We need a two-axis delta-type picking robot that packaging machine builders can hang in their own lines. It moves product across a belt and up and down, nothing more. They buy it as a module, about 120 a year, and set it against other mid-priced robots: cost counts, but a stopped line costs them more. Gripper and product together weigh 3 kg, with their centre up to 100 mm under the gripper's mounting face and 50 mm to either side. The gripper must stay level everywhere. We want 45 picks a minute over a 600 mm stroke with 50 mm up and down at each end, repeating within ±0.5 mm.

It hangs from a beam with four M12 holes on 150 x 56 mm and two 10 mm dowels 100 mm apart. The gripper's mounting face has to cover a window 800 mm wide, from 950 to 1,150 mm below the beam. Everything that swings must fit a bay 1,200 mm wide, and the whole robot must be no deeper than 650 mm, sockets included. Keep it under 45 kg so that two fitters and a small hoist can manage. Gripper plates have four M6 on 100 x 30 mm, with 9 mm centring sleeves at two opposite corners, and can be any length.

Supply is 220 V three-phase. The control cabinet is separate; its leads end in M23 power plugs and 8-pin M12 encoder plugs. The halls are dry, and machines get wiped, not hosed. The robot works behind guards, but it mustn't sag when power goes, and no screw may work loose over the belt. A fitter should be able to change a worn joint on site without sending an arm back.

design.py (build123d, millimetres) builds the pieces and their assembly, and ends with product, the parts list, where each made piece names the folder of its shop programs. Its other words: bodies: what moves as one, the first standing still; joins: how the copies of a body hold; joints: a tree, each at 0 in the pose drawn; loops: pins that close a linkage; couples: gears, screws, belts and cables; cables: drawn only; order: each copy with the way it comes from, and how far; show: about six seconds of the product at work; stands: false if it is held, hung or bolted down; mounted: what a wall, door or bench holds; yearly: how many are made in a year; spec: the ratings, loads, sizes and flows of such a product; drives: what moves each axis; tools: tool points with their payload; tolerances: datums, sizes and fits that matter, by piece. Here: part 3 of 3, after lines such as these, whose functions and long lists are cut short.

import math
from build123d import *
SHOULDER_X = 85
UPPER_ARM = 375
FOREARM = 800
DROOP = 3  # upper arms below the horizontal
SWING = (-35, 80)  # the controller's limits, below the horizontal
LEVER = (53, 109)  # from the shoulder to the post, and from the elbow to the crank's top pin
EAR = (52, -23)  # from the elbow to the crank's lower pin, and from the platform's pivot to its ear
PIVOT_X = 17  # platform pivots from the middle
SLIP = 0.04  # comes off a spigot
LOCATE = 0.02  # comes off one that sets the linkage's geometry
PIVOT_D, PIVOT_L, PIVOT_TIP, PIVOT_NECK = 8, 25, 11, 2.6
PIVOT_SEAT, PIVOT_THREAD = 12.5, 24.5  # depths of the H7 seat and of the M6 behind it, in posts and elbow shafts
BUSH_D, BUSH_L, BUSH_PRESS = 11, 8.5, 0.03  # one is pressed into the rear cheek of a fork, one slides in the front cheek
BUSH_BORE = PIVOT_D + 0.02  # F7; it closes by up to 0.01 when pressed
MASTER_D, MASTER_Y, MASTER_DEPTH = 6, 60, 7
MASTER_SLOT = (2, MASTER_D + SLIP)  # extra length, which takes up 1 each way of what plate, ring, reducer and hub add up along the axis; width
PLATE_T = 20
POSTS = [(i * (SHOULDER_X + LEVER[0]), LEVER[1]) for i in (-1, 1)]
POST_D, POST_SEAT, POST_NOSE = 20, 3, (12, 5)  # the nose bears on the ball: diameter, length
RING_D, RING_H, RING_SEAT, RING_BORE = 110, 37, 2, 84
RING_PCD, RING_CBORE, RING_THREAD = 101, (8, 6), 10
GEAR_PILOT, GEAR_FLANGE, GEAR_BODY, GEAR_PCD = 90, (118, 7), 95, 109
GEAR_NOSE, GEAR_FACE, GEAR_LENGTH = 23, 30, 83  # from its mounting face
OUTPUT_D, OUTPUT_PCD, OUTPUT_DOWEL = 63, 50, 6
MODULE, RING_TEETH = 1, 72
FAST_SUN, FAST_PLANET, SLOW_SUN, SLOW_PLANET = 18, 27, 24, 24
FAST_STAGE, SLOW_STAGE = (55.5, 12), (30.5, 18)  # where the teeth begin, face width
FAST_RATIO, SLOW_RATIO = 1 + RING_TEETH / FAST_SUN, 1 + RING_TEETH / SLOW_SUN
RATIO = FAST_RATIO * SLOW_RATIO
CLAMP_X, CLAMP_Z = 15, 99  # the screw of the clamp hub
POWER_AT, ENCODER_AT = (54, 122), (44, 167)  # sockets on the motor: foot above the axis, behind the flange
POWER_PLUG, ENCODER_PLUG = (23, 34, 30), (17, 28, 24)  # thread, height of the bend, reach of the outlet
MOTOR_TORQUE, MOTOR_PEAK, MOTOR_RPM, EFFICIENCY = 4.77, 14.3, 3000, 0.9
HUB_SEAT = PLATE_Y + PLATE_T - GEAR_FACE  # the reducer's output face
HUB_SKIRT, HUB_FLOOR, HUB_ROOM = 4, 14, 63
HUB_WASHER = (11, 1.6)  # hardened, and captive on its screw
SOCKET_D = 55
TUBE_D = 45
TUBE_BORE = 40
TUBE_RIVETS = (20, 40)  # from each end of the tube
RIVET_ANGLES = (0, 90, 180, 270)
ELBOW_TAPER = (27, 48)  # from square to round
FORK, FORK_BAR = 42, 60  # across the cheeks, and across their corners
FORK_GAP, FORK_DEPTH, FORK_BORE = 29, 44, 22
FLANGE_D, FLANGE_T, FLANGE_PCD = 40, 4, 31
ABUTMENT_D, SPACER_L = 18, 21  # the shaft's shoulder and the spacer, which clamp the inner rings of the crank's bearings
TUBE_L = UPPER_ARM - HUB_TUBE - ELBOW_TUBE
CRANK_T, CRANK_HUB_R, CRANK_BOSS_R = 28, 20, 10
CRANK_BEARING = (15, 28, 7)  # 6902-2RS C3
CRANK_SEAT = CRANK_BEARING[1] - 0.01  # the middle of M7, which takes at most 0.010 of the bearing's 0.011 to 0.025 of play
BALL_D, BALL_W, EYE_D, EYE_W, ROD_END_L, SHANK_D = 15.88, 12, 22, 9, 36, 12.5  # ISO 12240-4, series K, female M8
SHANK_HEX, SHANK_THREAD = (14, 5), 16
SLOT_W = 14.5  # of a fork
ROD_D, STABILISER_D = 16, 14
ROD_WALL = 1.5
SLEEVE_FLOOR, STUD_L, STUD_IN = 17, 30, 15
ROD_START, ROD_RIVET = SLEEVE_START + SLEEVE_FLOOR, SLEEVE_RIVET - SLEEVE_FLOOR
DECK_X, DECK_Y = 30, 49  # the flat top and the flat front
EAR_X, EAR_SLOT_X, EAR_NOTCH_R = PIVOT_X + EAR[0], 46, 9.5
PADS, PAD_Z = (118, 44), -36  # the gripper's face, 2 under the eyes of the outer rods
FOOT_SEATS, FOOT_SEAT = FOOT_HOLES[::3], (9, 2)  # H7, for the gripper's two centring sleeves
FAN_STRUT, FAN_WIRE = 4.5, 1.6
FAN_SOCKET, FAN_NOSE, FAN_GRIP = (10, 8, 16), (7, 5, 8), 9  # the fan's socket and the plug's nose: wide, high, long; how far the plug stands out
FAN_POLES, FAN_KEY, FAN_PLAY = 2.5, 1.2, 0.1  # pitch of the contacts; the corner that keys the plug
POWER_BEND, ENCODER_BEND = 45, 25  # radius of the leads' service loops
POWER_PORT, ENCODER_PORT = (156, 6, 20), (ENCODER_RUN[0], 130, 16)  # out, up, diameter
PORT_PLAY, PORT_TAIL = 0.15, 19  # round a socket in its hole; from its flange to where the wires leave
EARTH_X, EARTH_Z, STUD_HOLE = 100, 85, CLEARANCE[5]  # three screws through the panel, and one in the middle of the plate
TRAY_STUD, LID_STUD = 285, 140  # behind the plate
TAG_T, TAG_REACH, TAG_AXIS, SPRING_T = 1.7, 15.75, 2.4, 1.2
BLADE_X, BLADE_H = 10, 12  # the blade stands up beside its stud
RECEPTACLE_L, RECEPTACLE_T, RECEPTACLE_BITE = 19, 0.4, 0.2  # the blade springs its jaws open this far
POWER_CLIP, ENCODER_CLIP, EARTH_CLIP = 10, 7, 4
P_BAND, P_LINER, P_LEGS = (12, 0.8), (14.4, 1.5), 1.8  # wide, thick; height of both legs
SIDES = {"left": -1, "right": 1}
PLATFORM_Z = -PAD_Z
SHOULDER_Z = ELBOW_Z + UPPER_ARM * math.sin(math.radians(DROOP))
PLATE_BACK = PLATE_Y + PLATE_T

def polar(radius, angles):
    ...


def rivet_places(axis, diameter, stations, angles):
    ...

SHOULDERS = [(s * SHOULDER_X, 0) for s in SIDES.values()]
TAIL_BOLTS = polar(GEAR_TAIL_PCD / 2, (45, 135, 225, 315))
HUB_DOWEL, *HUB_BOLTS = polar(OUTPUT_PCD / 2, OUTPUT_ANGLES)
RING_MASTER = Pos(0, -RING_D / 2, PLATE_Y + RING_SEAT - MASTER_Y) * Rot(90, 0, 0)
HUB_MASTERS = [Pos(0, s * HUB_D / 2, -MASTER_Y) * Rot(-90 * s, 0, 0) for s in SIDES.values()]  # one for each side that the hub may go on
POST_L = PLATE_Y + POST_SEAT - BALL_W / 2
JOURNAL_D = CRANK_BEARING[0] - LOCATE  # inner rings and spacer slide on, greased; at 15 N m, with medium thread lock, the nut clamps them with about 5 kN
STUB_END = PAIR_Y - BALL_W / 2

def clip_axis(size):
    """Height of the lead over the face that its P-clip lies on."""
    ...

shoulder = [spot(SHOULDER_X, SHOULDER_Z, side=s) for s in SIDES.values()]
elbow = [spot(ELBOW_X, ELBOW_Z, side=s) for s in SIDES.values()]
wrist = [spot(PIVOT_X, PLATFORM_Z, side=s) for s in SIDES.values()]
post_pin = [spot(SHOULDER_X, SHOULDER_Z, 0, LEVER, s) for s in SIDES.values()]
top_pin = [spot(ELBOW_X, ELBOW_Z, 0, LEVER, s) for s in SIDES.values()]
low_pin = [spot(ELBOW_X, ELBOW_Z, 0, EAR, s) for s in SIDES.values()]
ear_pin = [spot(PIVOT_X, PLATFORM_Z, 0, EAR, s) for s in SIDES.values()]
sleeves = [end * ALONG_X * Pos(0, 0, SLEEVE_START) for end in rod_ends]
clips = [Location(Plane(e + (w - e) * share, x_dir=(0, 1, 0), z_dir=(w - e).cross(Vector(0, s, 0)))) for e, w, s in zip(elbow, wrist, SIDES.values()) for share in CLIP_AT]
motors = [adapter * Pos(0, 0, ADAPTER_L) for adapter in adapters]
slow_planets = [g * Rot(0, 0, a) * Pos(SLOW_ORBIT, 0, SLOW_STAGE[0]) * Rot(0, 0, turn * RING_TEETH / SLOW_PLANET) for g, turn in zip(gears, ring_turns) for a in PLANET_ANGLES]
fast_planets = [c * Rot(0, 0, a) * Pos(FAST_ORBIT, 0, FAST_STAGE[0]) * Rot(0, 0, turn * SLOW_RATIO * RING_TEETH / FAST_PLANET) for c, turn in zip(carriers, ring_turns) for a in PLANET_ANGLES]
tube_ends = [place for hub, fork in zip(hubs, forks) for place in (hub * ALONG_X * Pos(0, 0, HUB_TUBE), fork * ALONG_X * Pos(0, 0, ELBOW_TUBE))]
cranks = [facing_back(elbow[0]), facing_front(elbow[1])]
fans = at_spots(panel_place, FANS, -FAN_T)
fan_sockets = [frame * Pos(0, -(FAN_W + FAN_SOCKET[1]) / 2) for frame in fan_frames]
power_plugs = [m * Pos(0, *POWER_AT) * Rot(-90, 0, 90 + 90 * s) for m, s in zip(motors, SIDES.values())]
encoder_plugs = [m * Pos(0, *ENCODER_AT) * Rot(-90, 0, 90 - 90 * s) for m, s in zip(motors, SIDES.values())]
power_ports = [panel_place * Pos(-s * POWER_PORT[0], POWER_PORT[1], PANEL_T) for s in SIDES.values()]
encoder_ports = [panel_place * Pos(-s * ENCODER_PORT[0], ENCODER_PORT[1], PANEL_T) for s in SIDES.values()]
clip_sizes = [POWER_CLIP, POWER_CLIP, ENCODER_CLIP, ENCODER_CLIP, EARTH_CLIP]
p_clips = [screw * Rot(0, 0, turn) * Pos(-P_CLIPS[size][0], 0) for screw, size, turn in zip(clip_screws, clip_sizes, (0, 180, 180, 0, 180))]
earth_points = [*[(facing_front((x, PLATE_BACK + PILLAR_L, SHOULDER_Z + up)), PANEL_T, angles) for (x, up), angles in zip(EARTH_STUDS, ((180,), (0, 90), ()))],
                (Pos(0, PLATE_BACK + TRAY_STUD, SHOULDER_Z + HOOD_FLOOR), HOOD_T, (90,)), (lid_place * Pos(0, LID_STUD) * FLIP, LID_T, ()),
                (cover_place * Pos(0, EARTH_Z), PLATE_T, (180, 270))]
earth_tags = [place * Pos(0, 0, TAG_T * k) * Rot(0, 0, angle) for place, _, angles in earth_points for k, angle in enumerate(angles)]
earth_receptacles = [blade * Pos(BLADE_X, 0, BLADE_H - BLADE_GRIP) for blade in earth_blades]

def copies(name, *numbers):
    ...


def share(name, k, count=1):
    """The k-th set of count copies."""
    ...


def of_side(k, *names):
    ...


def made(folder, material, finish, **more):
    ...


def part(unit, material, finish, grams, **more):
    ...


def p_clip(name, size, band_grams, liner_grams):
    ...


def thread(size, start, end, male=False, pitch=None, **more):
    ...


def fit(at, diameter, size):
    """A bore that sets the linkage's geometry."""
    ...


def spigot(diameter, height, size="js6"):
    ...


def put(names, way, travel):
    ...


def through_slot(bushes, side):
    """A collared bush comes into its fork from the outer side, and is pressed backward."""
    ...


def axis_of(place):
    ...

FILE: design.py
def rod_tube(r):
    return f"Forearm tube-{r - r // 4}" if r % 4 else f"Stabiliser tube-{r // 4 + 1}"


def at_both_ends(r, kind):
    """A rod's two sleeves or plugs."""
    return share(f"Rod {kind}", r - r // 4 - 1, 2) if r % 4 else share(f"Stabiliser {kind}", r // 4, 2)


def rod_copies(r):
    return [rod_tube(r), *at_both_ends(r, "sleeve"), *at_both_ends(r, "plug"), *share("Rod rivet", r, 2), *share("Rod shim", r, 2), *of_side(r, *FIRST_TIP[:-1], *LAST_TIP[:-1])]


def balls(tip, *numbers):
    return [f"{tip[-1]}-{r + 1}" for r in numbers]


def shoulder_moves(x, drop):
    """Both shoulder angles that bring the platform x to the right and drop under the shoulders."""
    moves = {}
    for side, s in SIDES.items():
        out = s * x + PIVOT_X - SHOULDER_X
        reach = math.hypot(out, drop)
        angle = math.atan2(drop, out) - math.acos((UPPER_ARM**2 + reach**2 - FOREARM**2) / (2 * UPPER_ARM * reach))
        moves[f"{side} shoulder"] = round(math.degrees(angle) - DROOP, 1)
    return moves


AHEAD, ASTERN, ABOVE, BELOW = (0, -1, 0), (0, 1, 0), (0, 0, 1), (0, 0, -1)
AL, SILVER, WHITE = "aluminium 6061-T6", "aluminium", "#e9e9e4 paint"
REDUCER = "planetary reducer size 90, flange output, two stages, 20 to 1, 3 arcmin, 130 N m rated, 390 N m peak"
MOTOR = "AC servo motor 100 mm, 1.5 kW, 220 V, 3000 rpm, 4.77 N m, 14.3 N m peak, with brake 8 N m 24 V, 17 bit battery-less multi-turn absolute encoder and thermal protector"
ROD_END, LEFT_ROD_END = (f"female rod end M8, {hand}-hand, bore 8, 10 kN" for hand in ("right", "left"))
# A rod has a right-hand and a left-hand end, each screwed home on its shims at 8 N m; the studs stay in the sleeves with high-strength thread lock.
# So the two packs' sum sets the length and their difference the twist between the eyes (14 degrees a step), and a worn rod end is changed alone.
FIRST_TIP = ("Rod stud", "Rod end", "Rod end ball")
LAST_TIP = ("Turnbuckle stud", "Left-hand rod end", "Left-hand rod end ball")
CRANK_BEARINGS = "deep groove ball bearing 6902-2RS C3, 15 x 28 x 7"
FAN = "axial fan 120 x 120 x 38, 24 V, 185 m3/h, with a keyed 2-pole socket on its frame"
ENCODER_SOCKET = "circular connector M12 A, 8 pins, panel, front mount, with a flat against turning, 30 V, 2 A"
CARBON = "#0b0b0c plastic"  # woven carbon under clear resin


def socket_thread(at, plug):
    return thread(plug[0], (0, at[0] + 14, at[1]), (0, at[0], at[1]), True, 1)


pieces = {
    "Top block": made("top_block", AL, WHITE),
    "Base plate": made("base_plate", AL, WHITE),
    "Drive ring": made("drive_ring", AL, "#101010 paint"),
    "Stabiliser post": made("stabiliser_post", "stainless steel 303", "stainless steel"),
    "Motor adapter": made("motor_adapter", AL, SILVER),
    "Shoulder hub": made("shoulder_hub", AL, SILVER),
    "Hub cap": made("hub_cap", AL, SILVER),
    "Tube plug": made("tube_plug", AL, SILVER),
    "Elbow socket": made("elbow_socket", AL, SILVER),
    "Elbow shaft": made("elbow_shaft", "alloy steel 42CrMo4", "nickel"),
    "Elbow spacer": made("elbow_spacer", "alloy steel 42CrMo4", "blackened steel"),
    "Elbow flange": made("elbow_flange", "stainless steel 303", "stainless steel"),
    "Bell crank": made("bell_crank", "aluminium 7075-T6", SILVER),
    "Rod sleeve": made("rod_sleeve", AL, SILVER),
    "Stabiliser sleeve": made("stabiliser_sleeve", AL, SILVER),
    "Rod plug": made("rod_plug", AL, SILVER),
    "Stabiliser plug": made("stabiliser_plug", AL, SILVER),
    "Fork bush": made("fork_bush", "stainless steel 303", "stainless steel"),
    "Sliding bush": made("sliding_bush", "stainless steel 303", "stainless steel"),
    "Clip strap": made("clip_strap", AL, SILVER),
    "Clip counter strap": made("clip_counter_strap", AL, SILVER),
    "Platform": made("platform", AL, SILVER),
    "Cover pillar": made("cover_pillar", AL, SILVER),
    "Back panel": made("back_panel", "aluminium 5052-H32", WHITE),
    "Hood tray": made("hood_tray", "aluminium 5052-H32", WHITE),
    "Hood lid": made("hood_lid", "aluminium 5052-H32", WHITE),
    "Lead bracket": made("lead_bracket", "aluminium 5052-H32", SILVER),
    "Upper tube": part(f"carbon fibre tube {TUBE_D} x {TUBE_BORE}, roll-wrapped, cut to {TUBE_L} and drilled", "carbon fibre", CARBON, 148),
    "Forearm tube": part(f"carbon fibre tube {ROD_D} x {ROD_D - 2 * ROD_WALL:g}, roll-wrapped, cut to {FOREARM - 2 * ROD_START} and drilled", "carbon fibre", CARBON, 73),
    "Stabiliser tube": part(f"carbon fibre tube {STABILISER_D} x {STABILISER_D - 2 * ROD_WALL:g}, roll-wrapped, cut to {UPPER_ARM - 2 * ROD_START} and drilled", "carbon fibre", CARBON, 24),
    "Rod end": part(ROD_END, "zinc steel", "zinc steel", 32.7, threads=[thread(8, (0, 0, -ROD_END_L), (0, 0, SHANK_THREAD - ROD_END_L))]),
    "Rod end ball": part(ROD_END, "bearing steel", "chrome", 10.3),
    "Left-hand rod end": part(LEFT_ROD_END, "zinc steel", "zinc steel", 32.7, threads=[thread(8, (0, 0, -ROD_END_L), (0, 0, SHANK_THREAD - ROD_END_L), hand="left")]),
    "Left-hand rod end ball": part(LEFT_ROD_END, "bearing steel", "chrome", 10.3),
    "Turnbuckle stud": part(f"stud M8 x {STUD_L}, right-hand and left-hand, stainless A2", "stainless steel A2-70", "stainless steel", 9.6,
                            threads=[thread(8, (0, 0, 0), (0, 0, -STUD_IN), True), thread(8, (0, 0, -STUD_IN), (0, 0, -STUD_L), True, hand="left")]),
    "Rod shim": part("shim ring 8 x 14 x 1, stainless steel, DIN 988", "stainless steel", "stainless steel", 0.8),
    # The shoulders carry the rods' loads in shear; 5 N m and thread lock keep the balls from turning.
    # Head and thread are coated with silver zinc flake to ISO 10683, which doesn't embrittle their steel; the h8 shoulder is left bare as ground, and is greased.
    **{name: part(f"shoulder screw {PIVOT_D} x {PIVOT_L}, M6, ISO 7379, 12.9, zinc flake, shoulder bare", "alloy steel 12.9", "zinc flake steel", 17,
                  threads=[thread(6, (0, 0, -PIVOT_NECK), (0, 0, -PIVOT_TIP), True)]) for name in ("Pivot screw", "Platform pin", "Fork pin")},
    "Lock nut": part("serrated flange nut M6, class 8, zinc plated, DIN 6923", "steel, class 8", "zinc steel", 3.8, threads=[thread(6, (0, 0, 0), (0, 0, 6))]),
    # The eleven screws of a hub pull 12 kN each, 200 MPa under their washers, and hold 330 N m at a friction of 0.1; the dowel only clocks it.
    "Hub screw": part("socket cap screw M6 x 25, 12.9, with captive hardened washer 11 x 1.6, ISO 10644", "alloy steel 12.9", "blackened steel", 8.4,
                      threads=[thread(6, (0, 0, 0), (0, 0, HUB_WASHER[1] - 25), True)]),
    # Stainless rivets, because aluminium ones corrode in carbon.
    "Arm rivet": part("blind rivet 3.2 x 14, dome, stainless A2, grip 8.5 to 10.5", "stainless steel", "stainless steel", 1.1, set=True),
    "Rod rivet": part("blind rivet 3.2 x 12, dome, stainless A2, grip 6.5 to 8.5", "stainless steel", "stainless steel", 1, set=True),
    "Reducer case": part(REDUCER, "aluminium", "#101010 paint", 700, threads=[thread(6, (x, y, GEAR_LENGTH), (x, y, GEAR_LENGTH - 12)) for x, y in TAIL_BOLTS]),
    "Reducer ring gear": part(REDUCER, "alloy steel 42CrMo4, nitrided", "steel", 435),
    "Reducer output": part(REDUCER, "alloy steel 42CrMo4", "steel", 890, threads=[thread(6, (-x, y, -GEAR_FACE), (-x, y, 12 - GEAR_FACE)) for x, y in HUB_BOLTS]),
    "Reducer carrier": part(REDUCER, "case-hardened steel", "steel", 220),
    "Reducer input": part(REDUCER, "case-hardened steel", "steel", 245, threads=[thread(6, (CLAMP_X, -1, CLAMP_Z), (CLAMP_X, -16, CLAMP_Z))]),

    "Slow planet": part(REDUCER, "case-hardened steel", "blackened steel", 40),
    "Fast planet": part(REDUCER, "case-hardened steel", "blackened steel", 38),
    "Slow planet needle bearing": part(REDUCER, "bearing steel", "chrome", 7),
    "Fast planet needle bearing": part(REDUCER, "bearing steel", "chrome", 5),
    "Output bearing cup": part(REDUCER, "bearing steel", "chrome", 92),
    "Output bearing cone": part(REDUCER, "bearing steel", "chrome", 180),
    "Output lip seal": part(REDUCER, "rubber NBR", "black rubber", 22),
    "Input bearing outer ring": part(REDUCER, "bearing steel", "chrome", 54),
    "Input bearing inner ring": part(REDUCER, "bearing steel", "chrome", 26),
    "Motor frame": part(MOTOR, "aluminium", "black paint", 850, threads=[socket_thread(POWER_AT, POWER_PLUG)]),
    "Motor end shield": part(MOTOR, "aluminium", "black paint", 220),
    "Motor stator": part(MOTOR, "electrical steel", "steel", 1600),
    "Motor winding": part(MOTOR, "copper", "copper", 600),
    "Motor rotor": part(MOTOR, "steel", "steel", 1250),
    "Motor front bearing outer ring": part(MOTOR, "bearing steel", "chrome", 72),
    "Motor front bearing inner ring": part(MOTOR, "bearing steel", "chrome", 34),
    "Motor rear bearing outer ring": part(MOTOR, "bearing steel", "chrome", 30),
    "Motor rear bearing inner ring": part(MOTOR, "bearing steel", "chrome", 15),
    "Brake body": part(MOTOR, "steel", "zinc steel", 650),
    "Brake disc": part(MOTOR, "aluminium", "dark grey paint", 50),
    "Encoder board": part(MOTOR, "FR4", "green plastic", 30),
    "Encoder disc": part(MOTOR, "aluminium", "chrome", 8),
    "Encoder cover": part(MOTOR, "aluminium", "black paint", 100, threads=[socket_thread(ENCODER_AT, ENCODER_PLUG)]),
    "Crank bearing outer ring": part(CRANK_BEARINGS, "bearing steel", "chrome", 11),
    "Crank bearing inner ring": part(CRANK_BEARINGS, "bearing steel", "chrome", 5),
    "Crank circlip": part("bore circlip DIN 472 28 x 1.2, groove 29.4 x 1.3", "spring steel", "blackened spring steel", 1.8, flexible=True),
    "Adapter O-ring": {"bought": "ORING 91x2", "material": "rubber NBR", "finish": "black rubber"},
    "Reducer O-ring": {"bought": "ORING 82x2", "material": "rubber NBR", "finish": "black rubber"},
    "Access plug": part("screw plug DIN908 M12x1.5, steel, hexagon socket 6", "mild steel S235", "zinc steel", 13.4, threads=[thread(12, (0, 0, -2.25), (0, 0, -12), True, 1.5)]),
    "Sealing ring": part("flat sealing ring DIN 7603 12 x 15.5 x 1.5, copper, for M12", "copper", "copper", 1),
    "Pivot washer": {"bought": "ISO7089 M8", "material": "stainless steel", "finish": "stainless steel"},
    "Power plug": part("angled motor plug M23, 3 + PE + 4 pins, keyed, 630 V, 30 A", "zinc", "nickel", 95, threads=[thread(POWER_PLUG[0], (0, 0, 2), (0, 0, 14), pitch=1)]),
    "Encoder plug": part("angled encoder plug M17, 8 pins, keyed, 60 V, 3.6 A", "zinc", "nickel", 40, threads=[thread(ENCODER_PLUG[0], (0, 0, 2), (0, 0, 14), pitch=1)]),
    "Power socket": part("flange receptacle M23 with male contacts, 3 + PE + 4 pins, keyed, 630 V, 30 A, IP67", "brass, nickel plated", "nickel", 60,
                         threads=[thread(POWER_PLUG[0], (0, 0, 20), (0, 0, 9), True, 1)]),
    "Encoder socket": part(ENCODER_SOCKET, "brass, nickel plated", "nickel", 18,
                           threads=[thread(ENCODER_PORT[2], (0, 0, -15), (0, 0, 0), True, 1.5), thread(12, (0, 0, -5), (0, 0, 4), pitch=1)]),
    "Encoder socket insert": part(ENCODER_SOCKET, "pa66", "black plastic", 2),
    "Encoder socket contacts": part(ENCODER_SOCKET, "brass, gold plated", "gold", 1.13),
    "Encoder socket nut": part(ENCODER_SOCKET, "brass, nickel plated", "nickel", 2.8, threads=[thread(ENCODER_PORT[2], (0, 0, -5), (0, 0, -2), pitch=1.5)]),
    "Fan frame": part(FAN, "pbt, glass-filled", "black plastic", 179.8),
    "Fan rotor": part(FAN, "pbt, glass-filled, on a steel ring magnet", "dark grey plastic", 124),
    "Fan leads": part(FAN, "copper wire in pvc", "red plastic", 0.18),
    "Fan socket": part(FAN, "pa66", "white plastic", 1.2),
    "Fan plug": part("latching plug, 2 poles, pitch 2.5, keyed, with crimp contacts, 3 A", "pa66", "white plastic", 1.2),
    **p_clip("Power", POWER_CLIP, 5.4, 1.1),
    **p_clip("Encoder", ENCODER_CLIP, 4.7, 0.8),
    **p_clip("Earth", EARTH_CLIP, 3.9, 0.5),
    "Earth blade": part("angled earth tab 6.3 x 0.8, with M5 hole", "brass, tinned", "tin", 1),
    "Earth receptacle": part("locking flat receptacle 6.3 x 0.8, crimp terminal 4 mm2", "phosphor bronze, tinned", "tin", 1, flexible=True),
    "Earth tag": part("bare ring terminal 4 mm2, M5", "copper, tinned", "tin", 1.5),
    "Earth washer": part("spring lock washer M5, DIN 127 B, 5.1 x 9.2 x 1.2", "zinc steel", "zinc steel", 0.36),
    # Every screw and stud without a lock nut or spring washer goes in with medium thread lock, but for the clamp screws.
    # The drive's screws are class 12.9.
    **{name: {"bought": size, "finish": "blackened steel"} for name, size in {
        "Ring screw": "ISO4762 M4x20", "Post screw": "ISO4762 M8x30", "Clamp screw": "ISO4762 M6x20", "Reducer screw": "ISO4762 M5x16", "Adapter screw": "ISO4762 M6x20",
        "Motor screw": "ISO4762 M8x25"}.items()},
    # The others are A2-70.
    **{name: {"bought": size, "material": "stainless steel A2-70", "finish": "stainless steel"} for name, size in {
        "Block screw": "ISO4762 M12x60", "Cap screw": "ISO4762 M4x100", "Flange screw": "ISO7380 M4x10", "Rod stud": "ROD M8x30",
        "Elbow nut": "ISO4035 M14x1", "Clip screw": "ISO4762 M3x16", "Corner screw": "ISO4762 M6x25", "Panel screw": "ISO7380 M6x16", "Hood screw": "ISO7380 M5x12",
        "Power socket screw": "ISO4762 M3x12", "Power socket nut": "ISO10511 M3", "Fan screw": "ISO7380 M4x16", "Fan nut": "ISO10511 M4",
        "Bracket screw": "ISO7380 M5x16", "Bracket nut": "ISO7040 M5", "P-clip screw": "ISO7380 M5x16", "P-clip nut": "ISO7040 M5",
        "Panel earth stud": "ISO7380 M5x16", "Hood earth stud": "ISO7380 M5x12", "Earth screw": "ISO4762 M5x12", "Earth nut": "ISO4032 M5"}.items()},
    **{name: {"bought": size, "finish": "steel"} for name, size in {"Block dowel": "ISO2338 8x20", "Hub dowel": "ISO2338 6x16", "Ring dowel": "ISO2338 4x12"}.items()},
}

bodies = {"frame": ["Top block-1", "Base plate-1"],
          "platform": ["Platform-1", *copies("Pivot washer", 7, 8, 9, 10), *share("Platform pin", 0, 4), *copies("Fork pin", 3, 6), *copies("Lock nut", 1, 2, 3, 4, 7, 10),
                       *balls(LAST_TIP, 1, 2, 3, 5, 6, 7), *copies("Fork bush", 3, 6), *copies("Sliding bush", 3, 6)]}
joins = [*[[dowel, "Base plate-1", "press"] for dowel in share("Block dowel", 0, 2)], *[[*of_side(k, "Ring dowel", "Drive ring"), "press"] for k in (0, 1)],
         *[[bush, "Platform-1", "press"] for bush in copies("Fork bush", 3, 6)]]
joins += [[*of_side(k, "Encoder socket insert", "Encoder socket"), "glue"] for k in (0, 1)]  # potted, as sold
joins += [[*of_side(k, *pair), kind] for k in (0, 1) for *pair, kind in (("Fan plug", "Fan socket", "snap"), ("Earth receptacle", "Earth blade", "clamp"))]
joints, loops, couples, drives, cables = [], [], [], [], []
base_steps, arm_steps, rod_steps, outer_steps = [], [], [], []

for k, (side, s) in enumerate(SIDES.items()):
    arm, crank, rotor, carrier, forearm, stabiliser, outer = (f"{side} {n}" for n in ("upper arm", "crank", "rotor", "carrier", "forearm", "stabiliser", "outer rod"))
    hub, tube, socket, output, ring_gear, sun, shaft = of_side(k, "Shoulder hub", "Upper tube", "Elbow socket", "Reducer output", "Reducer ring gear", "Reducer input", "Elbow shaft")
    down, along_arm, joint, fast_stage = [0, s, 0], (elbow[k] - shoulder[k]).normalized(), f"{side} shoulder", f"{side} fast stage"
    front_bushes, rear_bushes = (copies(name, 3 * k + 1, 3 * k + 2) for name in ("Sliding bush", "Fork bush"))

    bodies[arm] = [hub, tube, socket, output, shaft, *of_side(k, "Hub dowel", "Hub cap", "Elbow flange", "Elbow spacer", "Elbow nut"), *share("Hub screw", k, len(HUB_BOLTS)),
                   *share("Cap screw", k, 2), *share("Tube plug", k, 2), *share("Arm rivet", k, 16), *share("Flange screw", k, 6), *share("Crank bearing inner ring", k, 2),
                   *share("Output bearing cone", k, 2), *share("Slow planet needle bearing", k, 3), *share("Pivot washer", k + 1, 2), *share("Pivot screw", k + 1, 2),
                   *balls(FIRST_TIP, 4 * k + 1, 4 * k + 2)]
    bodies[crank] = [*of_side(k, "Bell crank", "Crank circlip"), *share("Crank bearing outer ring", k, 2), *copies("Fork pin", 3 * k + 1, 3 * k + 2),
                     *copies("Lock nut", 3 * k + 5, 3 * k + 6), *balls(LAST_TIP, 4 * k), *balls(FIRST_TIP, 4 * k + 3), *front_bushes, *rear_bushes]
    bodies[stabiliser] = rod_copies(4 * k)
    bodies[forearm] = [*rod_copies(4 * k + 1), *rod_copies(4 * k + 2), *share("Clip strap", k, 2), *share("Clip counter strap", k, 2), *share("Clip screw", k, 8)]
    bodies[outer] = rod_copies(4 * k + 3)
    bodies[rotor] = of_side(k, "Motor rotor", "Motor front bearing inner ring", "Motor rear bearing inner ring", "Brake disc", "Encoder disc", "Reducer input",
                            "Input bearing inner ring", "Clamp screw")
    bodies[carrier] = [*of_side(k, "Reducer carrier"), *share("Fast planet needle bearing", k, 3)]
    bodies[f"{side} fan rotor"] = of_side(k, "Fan rotor")

    def hinge(name, on, moves, at, **more):
        joints.append({"name": name, "type": "hinge", "on": on, "moves": moves, "at": list(at), "axis": down, **more})

    hinge(joint, "frame", arm, shoulder[k] + Vector(0, PLATE_BACK, 0), range=[limit - DROOP for limit in SWING])
    hinge(f"{side} elbow", arm, forearm, elbow[k])
    hinge(f"{side} crank pivot", arm, crank, elbow[k])
    hinge(f"{side} post pivot", "frame", stabiliser, post_pin[k])
    hinge(f"{side} outer rod pivot", crank, outer, low_pin[k])
    hinge(f"{side} motor", "frame", rotor, motors[k].position)
    hinge(fast_stage, "frame", carrier, shoulder[k] + Vector(0, PLATE_BACK + SLOW_STAGE[0], 0))
    hinge(f"{side} fan", "frame", f"{side} fan rotor", fans[k].position)
    if k == 0:
        hinge("platform pivot", forearm, "platform", wrist[k])
    else:
        loops.append({"between": [forearm, "platform"], "at": list(wrist[k]), "axis": down})
    loops += [{"between": [stabiliser, crank], "at": list(top_pin[k]), "axis": down}, {"between": [outer, "platform"], "at": list(ear_pin[k]), "axis": down}]
    couples += [{"follows": fast_stage, "drive": joint, "ratio": SLOW_RATIO, "between": [*of_side(k, "Reducer carrier"), output], "unit": True},
                {"follows": f"{side} motor", "drive": fast_stage, "ratio": FAST_RATIO, "between": [sun, *of_side(k, "Reducer carrier")], "unit": True}]
    for name, on, stage, places, teeth in (("Slow planet", arm, joint, slow_planets, SLOW_PLANET), ("Fast planet", carrier, fast_stage, fast_planets, FAST_PLANET)):
        for n, copy in enumerate(share(name, k, 3)):
            body = f"{side} {name.lower()} {n + 1}"
            bodies[body] = [copy]
            hinge(f"{body} pin", on, body, places[3 * k + n].position)
            couples.append({"follows": f"{body} pin", "drive": stage, "ratio": -RING_TEETH / teeth, "between": [copy, ring_gear], "unit": True})
    drives.append({"joint": joint, "by": of_side(k, "Motor stator", "Motor rotor"), "rated": round(MOTOR_TORQUE * RATIO * EFFICIENCY), "peak": round(MOTOR_PEAK * RATIO * EFFICIENCY),
                   "speed": 6 * MOTOR_RPM / RATIO, "brake": True})

    joins += [[tube, hub, "glue"], [tube, socket, "glue"], *[[plug, tube, "glue"] for plug in share("Tube plug", k, 2)], [*of_side(k, "Hub dowel"), output, "press"],
              [sun, *of_side(k, "Motor rotor"), "clamp"], *[[copy, *of_side(k, "Bell crank"), "press"] for copy in (*share("Crank bearing outer ring", k, 2), *rear_bushes)],
              [*of_side(k, "Crank circlip", "Bell crank"), "snap"]]
    # Only the clips keep a pair of rods from shearing: 30 N on the platform along y puts 50 N along each rod at a clip, and a couple of 100 N across its seat.
    # At 0.4 N m the screws bend the halves until the slit closes in the middle; they then press on each rod with 850 N and hold 340 N along it. They are drawn unbent
    joins += [[strap, rod_tube(4 * k + j), "clamp"] for strap in (*share("Clip strap", k, 2), *share("Clip counter strap", k, 2)) for j in (1, 2)]

    reducer = [*of_side(k, "Reducer case", "Reducer ring gear", "Reducer output", "Reducer carrier", "Reducer input", "Output lip seal", "Input bearing outer ring",
                        "Input bearing inner ring"), *share("Output bearing cup", k, 2), *share("Output bearing cone", k, 2),
               *[c for name in ("Slow planet", "Fast planet", "Slow planet needle bearing", "Fast planet needle bearing") for c in share(name, k, 3)]]
    base_steps += [put(reducer, ASTERN, 60), put(share("Reducer screw", k, 8), ASTERN, 100),
                   put(of_side(k, "Reducer O-ring"), ASTERN, 50), put(of_side(k, "Motor adapter"), ASTERN, 50), put(share("Adapter screw", k, 4), ASTERN, 50), put(of_side(k, "Adapter O-ring"), ASTERN, 20),
                   put(of_side(k, *[name for name, piece in pieces.items() if piece.get("bought") == MOTOR]), ASTERN, 70),
                   put(share("Motor screw", k, 4), ASTERN, 200), put(of_side(k, "Clamp screw"), ABOVE, 70), put(of_side(k, "Sealing ring"), ABOVE, 20), put(of_side(k, "Access plug"), ABOVE, 20)]

    rivets = [p for end in tube_ends[2 * k:2 * k + 2] for p in rivet_places(end, SOCKET_D, TUBE_RIVETS, RIVET_ANGLES)]
    arm_steps += [
        {"group": arm, "steps": [{"put": [tube]}, put([f"Tube plug-{2 * k + 1}"], -along_arm, 60), put([f"Tube plug-{2 * k + 2}"], along_arm, 60),
                                 put([hub], -along_arm, 70), put([socket], along_arm, 70),
                                 *[put(copies("Arm rivet", 16 * k + n + 1, 16 * k + n + 5), axis_of(rivets[n]), 20) for n in (0, 1, 2, 3, 8, 9, 10, 11)]]},
        put(of_side(k, "Hub dowel"), AHEAD, 60), put([f"@{arm}"], AHEAD, 60), put(share("Hub screw", k, len(HUB_BOLTS)), AHEAD, 130),
        put(of_side(k, "Hub cap"), AHEAD, 20), put(share("Cap screw", k, 2), AHEAD, 120),
        {"group": crank, "steps": [{"put": of_side(k, "Bell crank")},
                                   *[put([f"Crank bearing {ring} ring-{n}" for ring in ("outer", "inner")], axis_of(cranks[k]), 30) for n in (2 * k + 1, 2 * k + 2)],
                                   put(of_side(k, "Crank circlip"), axis_of(cranks[k]), 15), through_slot(rear_bushes, s)]},
        put([f"@{crank}"], along_arm, 60), put([shaft], AHEAD, 90), put(of_side(k, "Elbow spacer"), ASTERN, 60), put(of_side(k, "Elbow flange"), ASTERN, 60),
        put(share("Flange screw", 2 * k, 3), AHEAD, 50), put(share("Flange screw", 2 * k + 1, 3), ASTERN, 50), put(of_side(k, "Elbow nut"), ASTERN, 40)]

    # A rod is bonded and riveted first, then shimmed to length and twist on a two-pin jig; the clips go on a pair while it lies on the jig's stops.
    for j, name in enumerate(("stabiliser", "front rod", "rear rod", "outer rod")):
        r, steps = 4 * k + j, []
        for n, sleeve, plug, tip in zip((2 * r, 2 * r + 1), at_both_ends(r, "sleeve"), at_both_ends(r, "plug"), (FIRST_TIP, LAST_TIP)):
            outward, (stud, *rod_end) = -axis_of(sleeves[n]), of_side(r, *tip)
            steps += [put([plug], outward, 40), put([sleeve], outward, 45), put([f"Rod rivet-{n + 1}"], AHEAD, 20), put([stud], outward, 30),
                      put([f"Rod shim-{n + 1}"], outward, 25), put(rod_end, outward, 30)]
            joins += [[rod_tube(r), sleeve, "glue"], [plug, rod_tube(r), "glue"]]
        rod_steps.append({"group": f"{side} {name}", "steps": [{"put": [rod_tube(r)]}, *steps]})
    under = axis_of(clips[2 * k])
    rod_steps += [{"group": forearm, "steps": [{"put": [f"@{side} front rod"]}, put(share("Clip counter strap", k, 2), -under, 25), put([f"@{side} rear rod"], under, 30),
                                               put(share("Clip strap", k, 2), under, 25), put(share("Clip screw", k, 8), under, 30)]},
                  put([f"@{stabiliser}"], ABOVE, 40), put(of_side(k, "Pivot washer"), AHEAD, 15), put(of_side(k, "Pivot screw"), AHEAD, 45),
                  put(front_bushes[:1], AHEAD, 20), put([f"Fork pin-{3 * k + 1}"], AHEAD, 50), put([f"Lock nut-{3 * k + 5}"], ASTERN, 25), put([f"@{forearm}"], BELOW, 40)]
    for n, way in ((2 * k + 1, AHEAD), (2 * k + 2, ASTERN)):
        rod_steps += [put([f"Pivot washer-{n + 2}"], way, 15), put([f"Pivot screw-{n + 2}"], way, 45)]
        outer_steps += [put([f"Pivot washer-{n + 6}"], way, 15), put([f"Lock nut-{n}"], ABOVE, 30), put([f"Platform pin-{n}"], way, 45)]
    # The outer rods are shimmed last: the left one until the platform is level, the right one until its pins slide in by hand, so that the two chains don't strain each other.
    outer_steps += [put([f"@{outer}"], (s, 0, 0), 60), *[put(copies(name, 3 * k + 2, 3 * k + 3), AHEAD, 60) for name in ("Sliding bush", "Fork pin")],
                    put(copies("Lock nut", 3 * k + 6, 3 * k + 7), ASTERN, 30)]


def lead(d, finish, *through):
    return {"d": d, "finish": finish, "through": [["frame", list(point), list(way)] for point, way in through]}


def in_clip(n, way):
    """Where a lead enters and leaves the n-th P-clip."""
    middle = (p_clips[n] * Pos(0, 0, clip_axis(clip_sizes[n]))).position
    return [(middle + Vector(way) * (end * P_LINER[0] / 2), way) for end in (-1, 1)]


def service_loop(plug, sizes, clip, port, radius, rise):
    """From a motor's plug forward, round a half turn up or down, and back through its clip to the panel: slack enough to pull the plug."""
    start, way = (plug * Pos(sizes[2], 0, sizes[1])).position, plug.x_axis.direction
    turn = start + (way + Vector(AHEAD)) * radius
    return [(start, way), (turn, AHEAD), (turn + Vector(0, -radius, rise * radius), (0, 0, rise)), (turn + Vector(0, 0, 2 * rise * radius), ASTERN),
            *in_clip(clip, ASTERN), ((port * Pos(0, 0, -PORT_TAIL)).position, ASTERN)]


def at_tag(n, way):
    """Where a wire leaves (way 1) or enters (way -1) an earth tag."""
    return (earth_tags[n - 1] * Pos(TAG_REACH, 0, TAG_AXIS)).position, earth_tags[n - 1].x_axis.direction * way


def into_receptacle(n):
    return (earth_receptacles[n - 1] * Pos(0, 0, RECEPTACLE_L)).position, -axis_of(earth_receptacles[n - 1])


def in_cover(x, back, up):
    return Vector(x, PLATE_BACK + back, SHOULDER_Z + up)


def earth_steps(point, terminals, way):
    return [*[put([terminal], way, 20) for terminal in terminals], put([f"Earth washer-{point}"], way, 20),
            put([f"Earth nut-{point}" if point < len(earth_points) else "Earth screw-1"], way, 20)]


# Supply, all from the separate cabinet through the four sockets of the back panel:
#   motor rail: one servo amplifier for each axis behind a 16 A breaker, 3 x 220 V, 9.4 A rated, 28 A peak; power lead 4 x 1.5 + 4 x 0.5 mm2, shielded, with female M23 plugs of 30 A
#   brake rail: 24 V behind a 2 A fuse, 0.8 A a brake, from the amplifier's brake output through the safety relay; two thin cores of the power lead
#   fan rail: 24 V behind a 1 A fuse, 0.28 A a fan, on whenever the amplifiers are; the other two thin cores as far as the panel's socket, then two short wires to the fan's latching plug
#   encoder rail: 5 V, 0.15 A from the amplifier; encoder lead of four shielded pairs, which also carries the winding's thermal protector
#   zero: the encoders count turns with gears, and keep their place unplugged; after a change of motor the arm is pinned level, and takes the offset that the works measured at that pin
#   earth: the green and yellow core of each power lead to its motor; a tail from each power socket to the panel, and 4 mm2 wires on to tray, plate and lid; paint is masked there.
#         The tray's wire is plugged onto the panel's blade once the tray is on; the lid's is long enough to be plugged while the lid is held clear of the top block.
#   stop: category 1 of IEC 60204-1. The line's stop buttons and guard switches make both amplifiers brake along the path, within the limits that the controller plans for;
#         0.2 s later the safety relay takes their torque off and drops both brakes. The robot works behind guards.
#         Against a loss of power, each axis is slowed toward its limits so that its brake alone (160 N m after 30 ms) stops it within the 6 degrees that lie free beyond them,
#         wherever the other arm stands.
EARTH_WIRE = (4, "yellow plastic")  # green and yellow
for k, s in enumerate(SIDES.values()):
    tail = (power_ports[k] * Pos(0, 7.5, -PORT_TAIL)).position
    cables += [lead(11, "orange plastic", *service_loop(power_plugs[k], POWER_PLUG, k, power_ports[k], POWER_BEND, -1)),
               lead(7, "green plastic", *service_loop(encoder_plugs[k], ENCODER_PLUG, k + 2, encoder_ports[k], ENCODER_BEND, 1)),
               lead(*EARTH_WIRE, (tail, AHEAD), (tail + Vector(0, -16, 16), ABOVE), (tail + Vector(0, -12, 42), ABOVE), at_tag(k + 1, -1))]
    for pole, colour in ((1, "red plastic"), (-1, "black plastic")):
        start = (fan_sockets[k] * Pos(pole * FAN_POLES / 2, 0, -FAN_GRIP)).position
        end = (power_ports[k] * Pos(*polar(7.5, [90 - s * 45 + pole * 15])[0], -PORT_TAIL)).position
        across = Vector(end.X - start.X, 0, end.Z - start.Z)
        cables.append(lead(FAN_WIRE, colour, (start, AHEAD), (start + across / 2 + Vector(AHEAD) * across.length / 2, across.normalized()), (start + across, ASTERN), (end, ASTERN)))
cables += [lead(*EARTH_WIRE, at_tag(4, 1), (in_cover(0, 318, -75), ABOVE), (in_cover(0, 318, 76), ABOVE), into_receptacle(1)),
           lead(*EARTH_WIRE, at_tag(3, 1), (in_cover(EARTH_X, 338, 118), AHEAD), *in_clip(4, AHEAD), (in_cover(55, 150, 88), (-1, -4, -1)), (in_cover(38, 26, 85), AHEAD), at_tag(5, -1)),
           lead(*EARTH_WIRE, at_tag(6, 1), (in_cover(0, 75, -20), ASTERN), (in_cover(0, LID_STUD + BLADE_X, 60), ABOVE), into_receptacle(2))]

CYCLE = [(-400, 700, 0.6), (-400, 800, 0.25), (-400, 890, 0.25), (-400, 800, 0.25), (-380, 690, 0.25), (-200, 660, 0.25), (0, 660, 0.2), (200, 660, 0.2), (380, 690, 0.25),
         (400, 800, 0.25), (400, 890, 0.25), (400, 800, 0.25), (380, 690, 0.25), (150, 670, 0.25), (-150, 700, 0.3), (-150, 800, 0.2), (-150, 890, 0.25), (-150, 720, 0.3),
         (150, 720, 0.35), (150, 890, 0.3), (150, 740, 0.3), (0, SHOULDER_Z - PLATFORM_Z, 0.35)]  # across, drop, seconds: two picks and two places

GENERAL, ON_CHEEK, IN_CHEEK, ON_CRANK = "ISO 2768-mK", (ELBOW_TAPER[0] - 3, 0, FORK / 2), (FORK + FORK_GAP) / 4, (EAR[0] - 15, EAR[1] + 6, CRANK_T / 2)
IN_FORK = (CRANK_T + SLOT_W) / 4

product = {
    "name": "Two-axis parallel delta picker robot",
    "yearly": 120,
    "pieces": pieces,
    "bodies": bodies,
    "joins": joins,
    "joints": joints,
    "loops": loops,
    "couples": couples,
    "drives": drives,
    "tools": [{"on": "Platform-1", "at": [0, 0, PLATFORM_Z + PAD_Z], "payload_kg": 3}],
    "cables": cables,
    "order": [
        {"put": ["Top block-1"]},
        {"group": "plate", "steps": [{"put": ["Base plate-1"]}, put(share("Block dowel", 0, 2), ASTERN, 20)]},
        put(["@plate"], AHEAD, 30), put(share("Block screw", 0, 4), ASTERN, 120),
        *[{"group": f"ring {k + 1}", "steps": [{"put": of_side(k, "Drive ring")}, put(of_side(k, "Ring dowel"), ASTERN, 20)]} for k in (0, 1)],
        put(["@ring 1"], AHEAD, 20), put(["@ring 2"], AHEAD, 20), put(share("Ring screw", 0, 8), ASTERN, 35),
        put(share("Stabiliser post", 0, 2), AHEAD, 20), put(share("Post screw", 0, 2), ASTERN, 40),
        *base_steps, *arm_steps, *rod_steps,
        {"group": "platform", "steps": [{"put": ["Platform-1"]}, through_slot(["Fork bush-3"], -1), through_slot(["Fork bush-6"], 1)]},
        put(["@platform"], BELOW, 60), *outer_steps,
        put(share("Cover pillar", 0, 4), ASTERN, 20), put(share("Corner screw", 0, 4), AHEAD, 40),
        {"group": "panel", "steps": [{"put": ["Back panel-1"]}, put(share("Panel earth stud", 0, 3), ASTERN, 20), put(share("Power socket", 0, 2), ASTERN, 30),
                                     put(share("Power socket screw", 0, 8), ASTERN, 35), put(share("Power socket nut", 0, 8), AHEAD, 25),
                                     *[put(of_side(k, "Encoder socket", "Encoder socket insert", "Encoder socket contacts"), ASTERN, 30) for k in (0, 1)],
                                     put(share("Encoder socket nut", 0, 2), AHEAD, 30), *earth_steps(1, ["Earth tag-1"], AHEAD), *earth_steps(2, copies("Earth tag", 2, 3), AHEAD),
                                     *earth_steps(3, ["Earth blade-1"], AHEAD),
                                     *[put(of_side(k, "Fan frame", "Fan rotor", "Fan leads", "Fan socket"), AHEAD, 30) for k in (0, 1)],
                                     put(share("Fan screw", 0, 8), ASTERN, 25),
                                     *[{"put": share("Fan nut", 0, 8)[n::2], "path": [[0, -12, 0], [0, 0, way * 20]]} for n, way in enumerate((-1, 1))],
                                     put(share("Fan plug", 0, 2), AHEAD, 12),
                                     put(share("Lead bracket", 0, 4), AHEAD, 60), put(share("Bracket screw", 0, 8), ASTERN, 25), put(share("Bracket nut", 0, 8), AHEAD, 25),
                                     *[put(of_side(k, f"{name} P-clip band", f"{name} P-clip liner"), ABOVE, 20) for name, count in (("Power", 2), ("Encoder", 2), ("Earth", 1)) for k in range(count)],
                                     put(share("P-clip screw", 0, 5), ABOVE, 25), put(share("P-clip nut", 0, 5), BELOW, 20)]},
        put(["@panel"], ASTERN, 100), put(share("Panel screw", 0, 4), ASTERN, 25), *earth_steps(6, copies("Earth tag", 5, 6), ASTERN),
        put([*share("Power plug", 0, 2), *share("Encoder plug", 0, 2)], ABOVE, 20),
        {"group": "tray", "steps": [{"put": ["Hood tray-1"]}, put(["Hood earth stud-1"], BELOW, 20), *earth_steps(4, ["Earth tag-4"], ABOVE)]},
        put(["@tray"], BELOW, 270), put(share("Hood screw", 0, 4), (1, 0, 0), 20), put(share("Hood screw", 1, 4), (-1, 0, 0), 20), put(["Earth receptacle-1"], AHEAD, 12),
        {"group": "lid", "steps": [{"put": ["Hood lid-1"]}, put(["Hood earth stud-2"], ABOVE, 20), *earth_steps(5, ["Earth blade-2"], BELOW), put(["Earth receptacle-2"], BELOW, 12)]},
        {"put": ["@lid"], "path": [[0, 0, 30], [0, 110, 0]]}, put(share("Hood screw", 2, 4), ABOVE, 20),
    ],
    "show": [{"move": shoulder_moves(x, drop), "seconds": seconds} for x, drop, seconds in CYCLE],
    "tolerances": {
        "Base plate": {"general": GENERAL, "datums": [[0, 0, -PLATE_T], *[[x, GEAR_PILOT / 2, -PLATE_T / 2] for x, _ in SHOULDERS]],
                       "features": [*[fit((x, y, -PLATE_T / 2), GEAR_PILOT, "H7") for x, y in SHOULDERS], *[fit((x, y, -RING_SEAT / 2), RING_D, "H8") for x, y in SHOULDERS],
                                    *[fit((x, y, -POST_SEAT / 2), POST_D, "H7") for x, y in POSTS]]},
        "Drive ring": {"general": GENERAL, "datums": [[RING_PCD / 2, 8, 0], [0, (RING_D - SLIP) / 2, RING_SEAT]],
                       "features": [spigot(RING_D - SLIP, RING_SEAT, "js7"), fit((RING_MASTER * Pos(0, 0, -MASTER_D)).position, MASTER_D, "H7")]},
        "Stabiliser post": {"general": GENERAL, "datums": [[POST_D / 2 - 2, 0, 0], [0, (POST_D - LOCATE) / 2, POST_SEAT]],
                            "features": [spigot(POST_D - LOCATE, POST_SEAT), fit((0, 0, POST_L - PIVOT_SEAT / 2), PIVOT_D, "H7")]},
        "Shoulder hub": {"general": GENERAL, "datums": [[0, 0, -HUB_SEAT], [0, OUTPUT_D / 2, -HUB_SEAT - HUB_SKIRT / 2]],
                         "features": [fit((0, 0, -HUB_SEAT - HUB_SKIRT / 2), OUTPUT_D, "H7"),
                                      *[{"at": list((place * Pos(way * MASTER_SLOT[1] / 2, 0, -MASTER_DEPTH / 2)).position), "place": SLIP / 2} for place in HUB_MASTERS for way in (-1, 1)]]},
        "Elbow socket": {"general": GENERAL, "datums": [list(ON_CHEEK), [0, FORK_BORE / 2, IN_CHEEK]],
                         "features": [fit((0, 0, way * IN_CHEEK), FORK_BORE, "H7") for way in (-1, 1)]},
        "Elbow shaft": {"general": GENERAL, "datums": [[FLANGE_D / 2 - 1, 0, FORK / 2], [0, JOURNAL_D / 2, 0]],
                        "features": [spigot(JOURNAL_D, 0), spigot(FORK_BORE - LOCATE, IN_CHEEK),
                                     *[fit((0, 0, way * (STUB_END - PIVOT_SEAT / 2)), PIVOT_D, "H7") for way in (-1, 1)]]},
        "Elbow flange": {"general": GENERAL, "datums": [[FLANGE_D / 2 - 1, 0, FORK / 2], [0, (FORK_BORE - LOCATE) / 2, IN_CHEEK]],
                         "features": [spigot(FORK_BORE - LOCATE, IN_CHEEK), fit((0, 0, IN_CHEEK), ABUTMENT_D, "H7")]},
        "Elbow spacer": {"general": GENERAL, "datums": [[ABUTMENT_D / 2 - 0.7, 0, 0], [0, (ABUTMENT_D - LOCATE) / 2, SPACER_L / 2]],
                         "features": [spigot(ABUTMENT_D - LOCATE, SPACER_L / 2), fit((0, 0, SPACER_L / 2), CRANK_BEARING[0], "H7")]},
        "Bell crank": {"general": GENERAL, "datums": [list(ON_CRANK), [0, CRANK_SEAT / 2, 0]],
                       "features": [fit((0, 0, 0), CRANK_SEAT, "JS7"), *[fit((*pin, way * IN_FORK), BUSH_D, "H7") for pin in (LEVER, EAR) for way in (-1, 1)]]},
        **{name: {"general": GENERAL, "datums": [[BUSH_D / 2 - 0.7, 0, 0], [0, outside / 2, BUSH_L / 2]], "features": [spigot(outside, BUSH_L / 2), fit((0, 0, BUSH_L / 2), BUSH_BORE, "JS7")]}
           for name, outside in (("Fork bush", BUSH_D + BUSH_PRESS), ("Sliding bush", BUSH_D - LOCATE))},
        "Platform": {"general": GENERAL, "datums": [[PADS[0] / 2 - 2, PADS[1] / 2 - 2, PAD_Z], *[[x, -DECK_Y, PIVOT_D / 2] for x in (-PIVOT_X, PIVOT_X)]],
                     "features": [*[fit((s * PIVOT_X, way * DECK_Y, 0), PIVOT_D, "H7") for s in SIDES.values() for way in (-1, 1)],
                                  *[fit((s * EAR_X, way * IN_FORK, EAR[1]), BUSH_D, "H7") for s in SIDES.values() for way in (-1, 1)],
                                  *[fit((x, y, PAD_Z + FOOT_SEAT[1] / 2), FOOT_SEAT[0], "H7") for x, y in FOOT_SEATS]]},
    },
    "stands": False,
    "mounted": ["Top block-1"],
    "spec": {"grams": 40000, "volts": 220, "watts": 3000, "mates": [["Top block-1", "M12"], ["Platform-1", "M6"], *[[socket, "M23x1"] for socket in share("Power socket", 0, 2)]]},
}
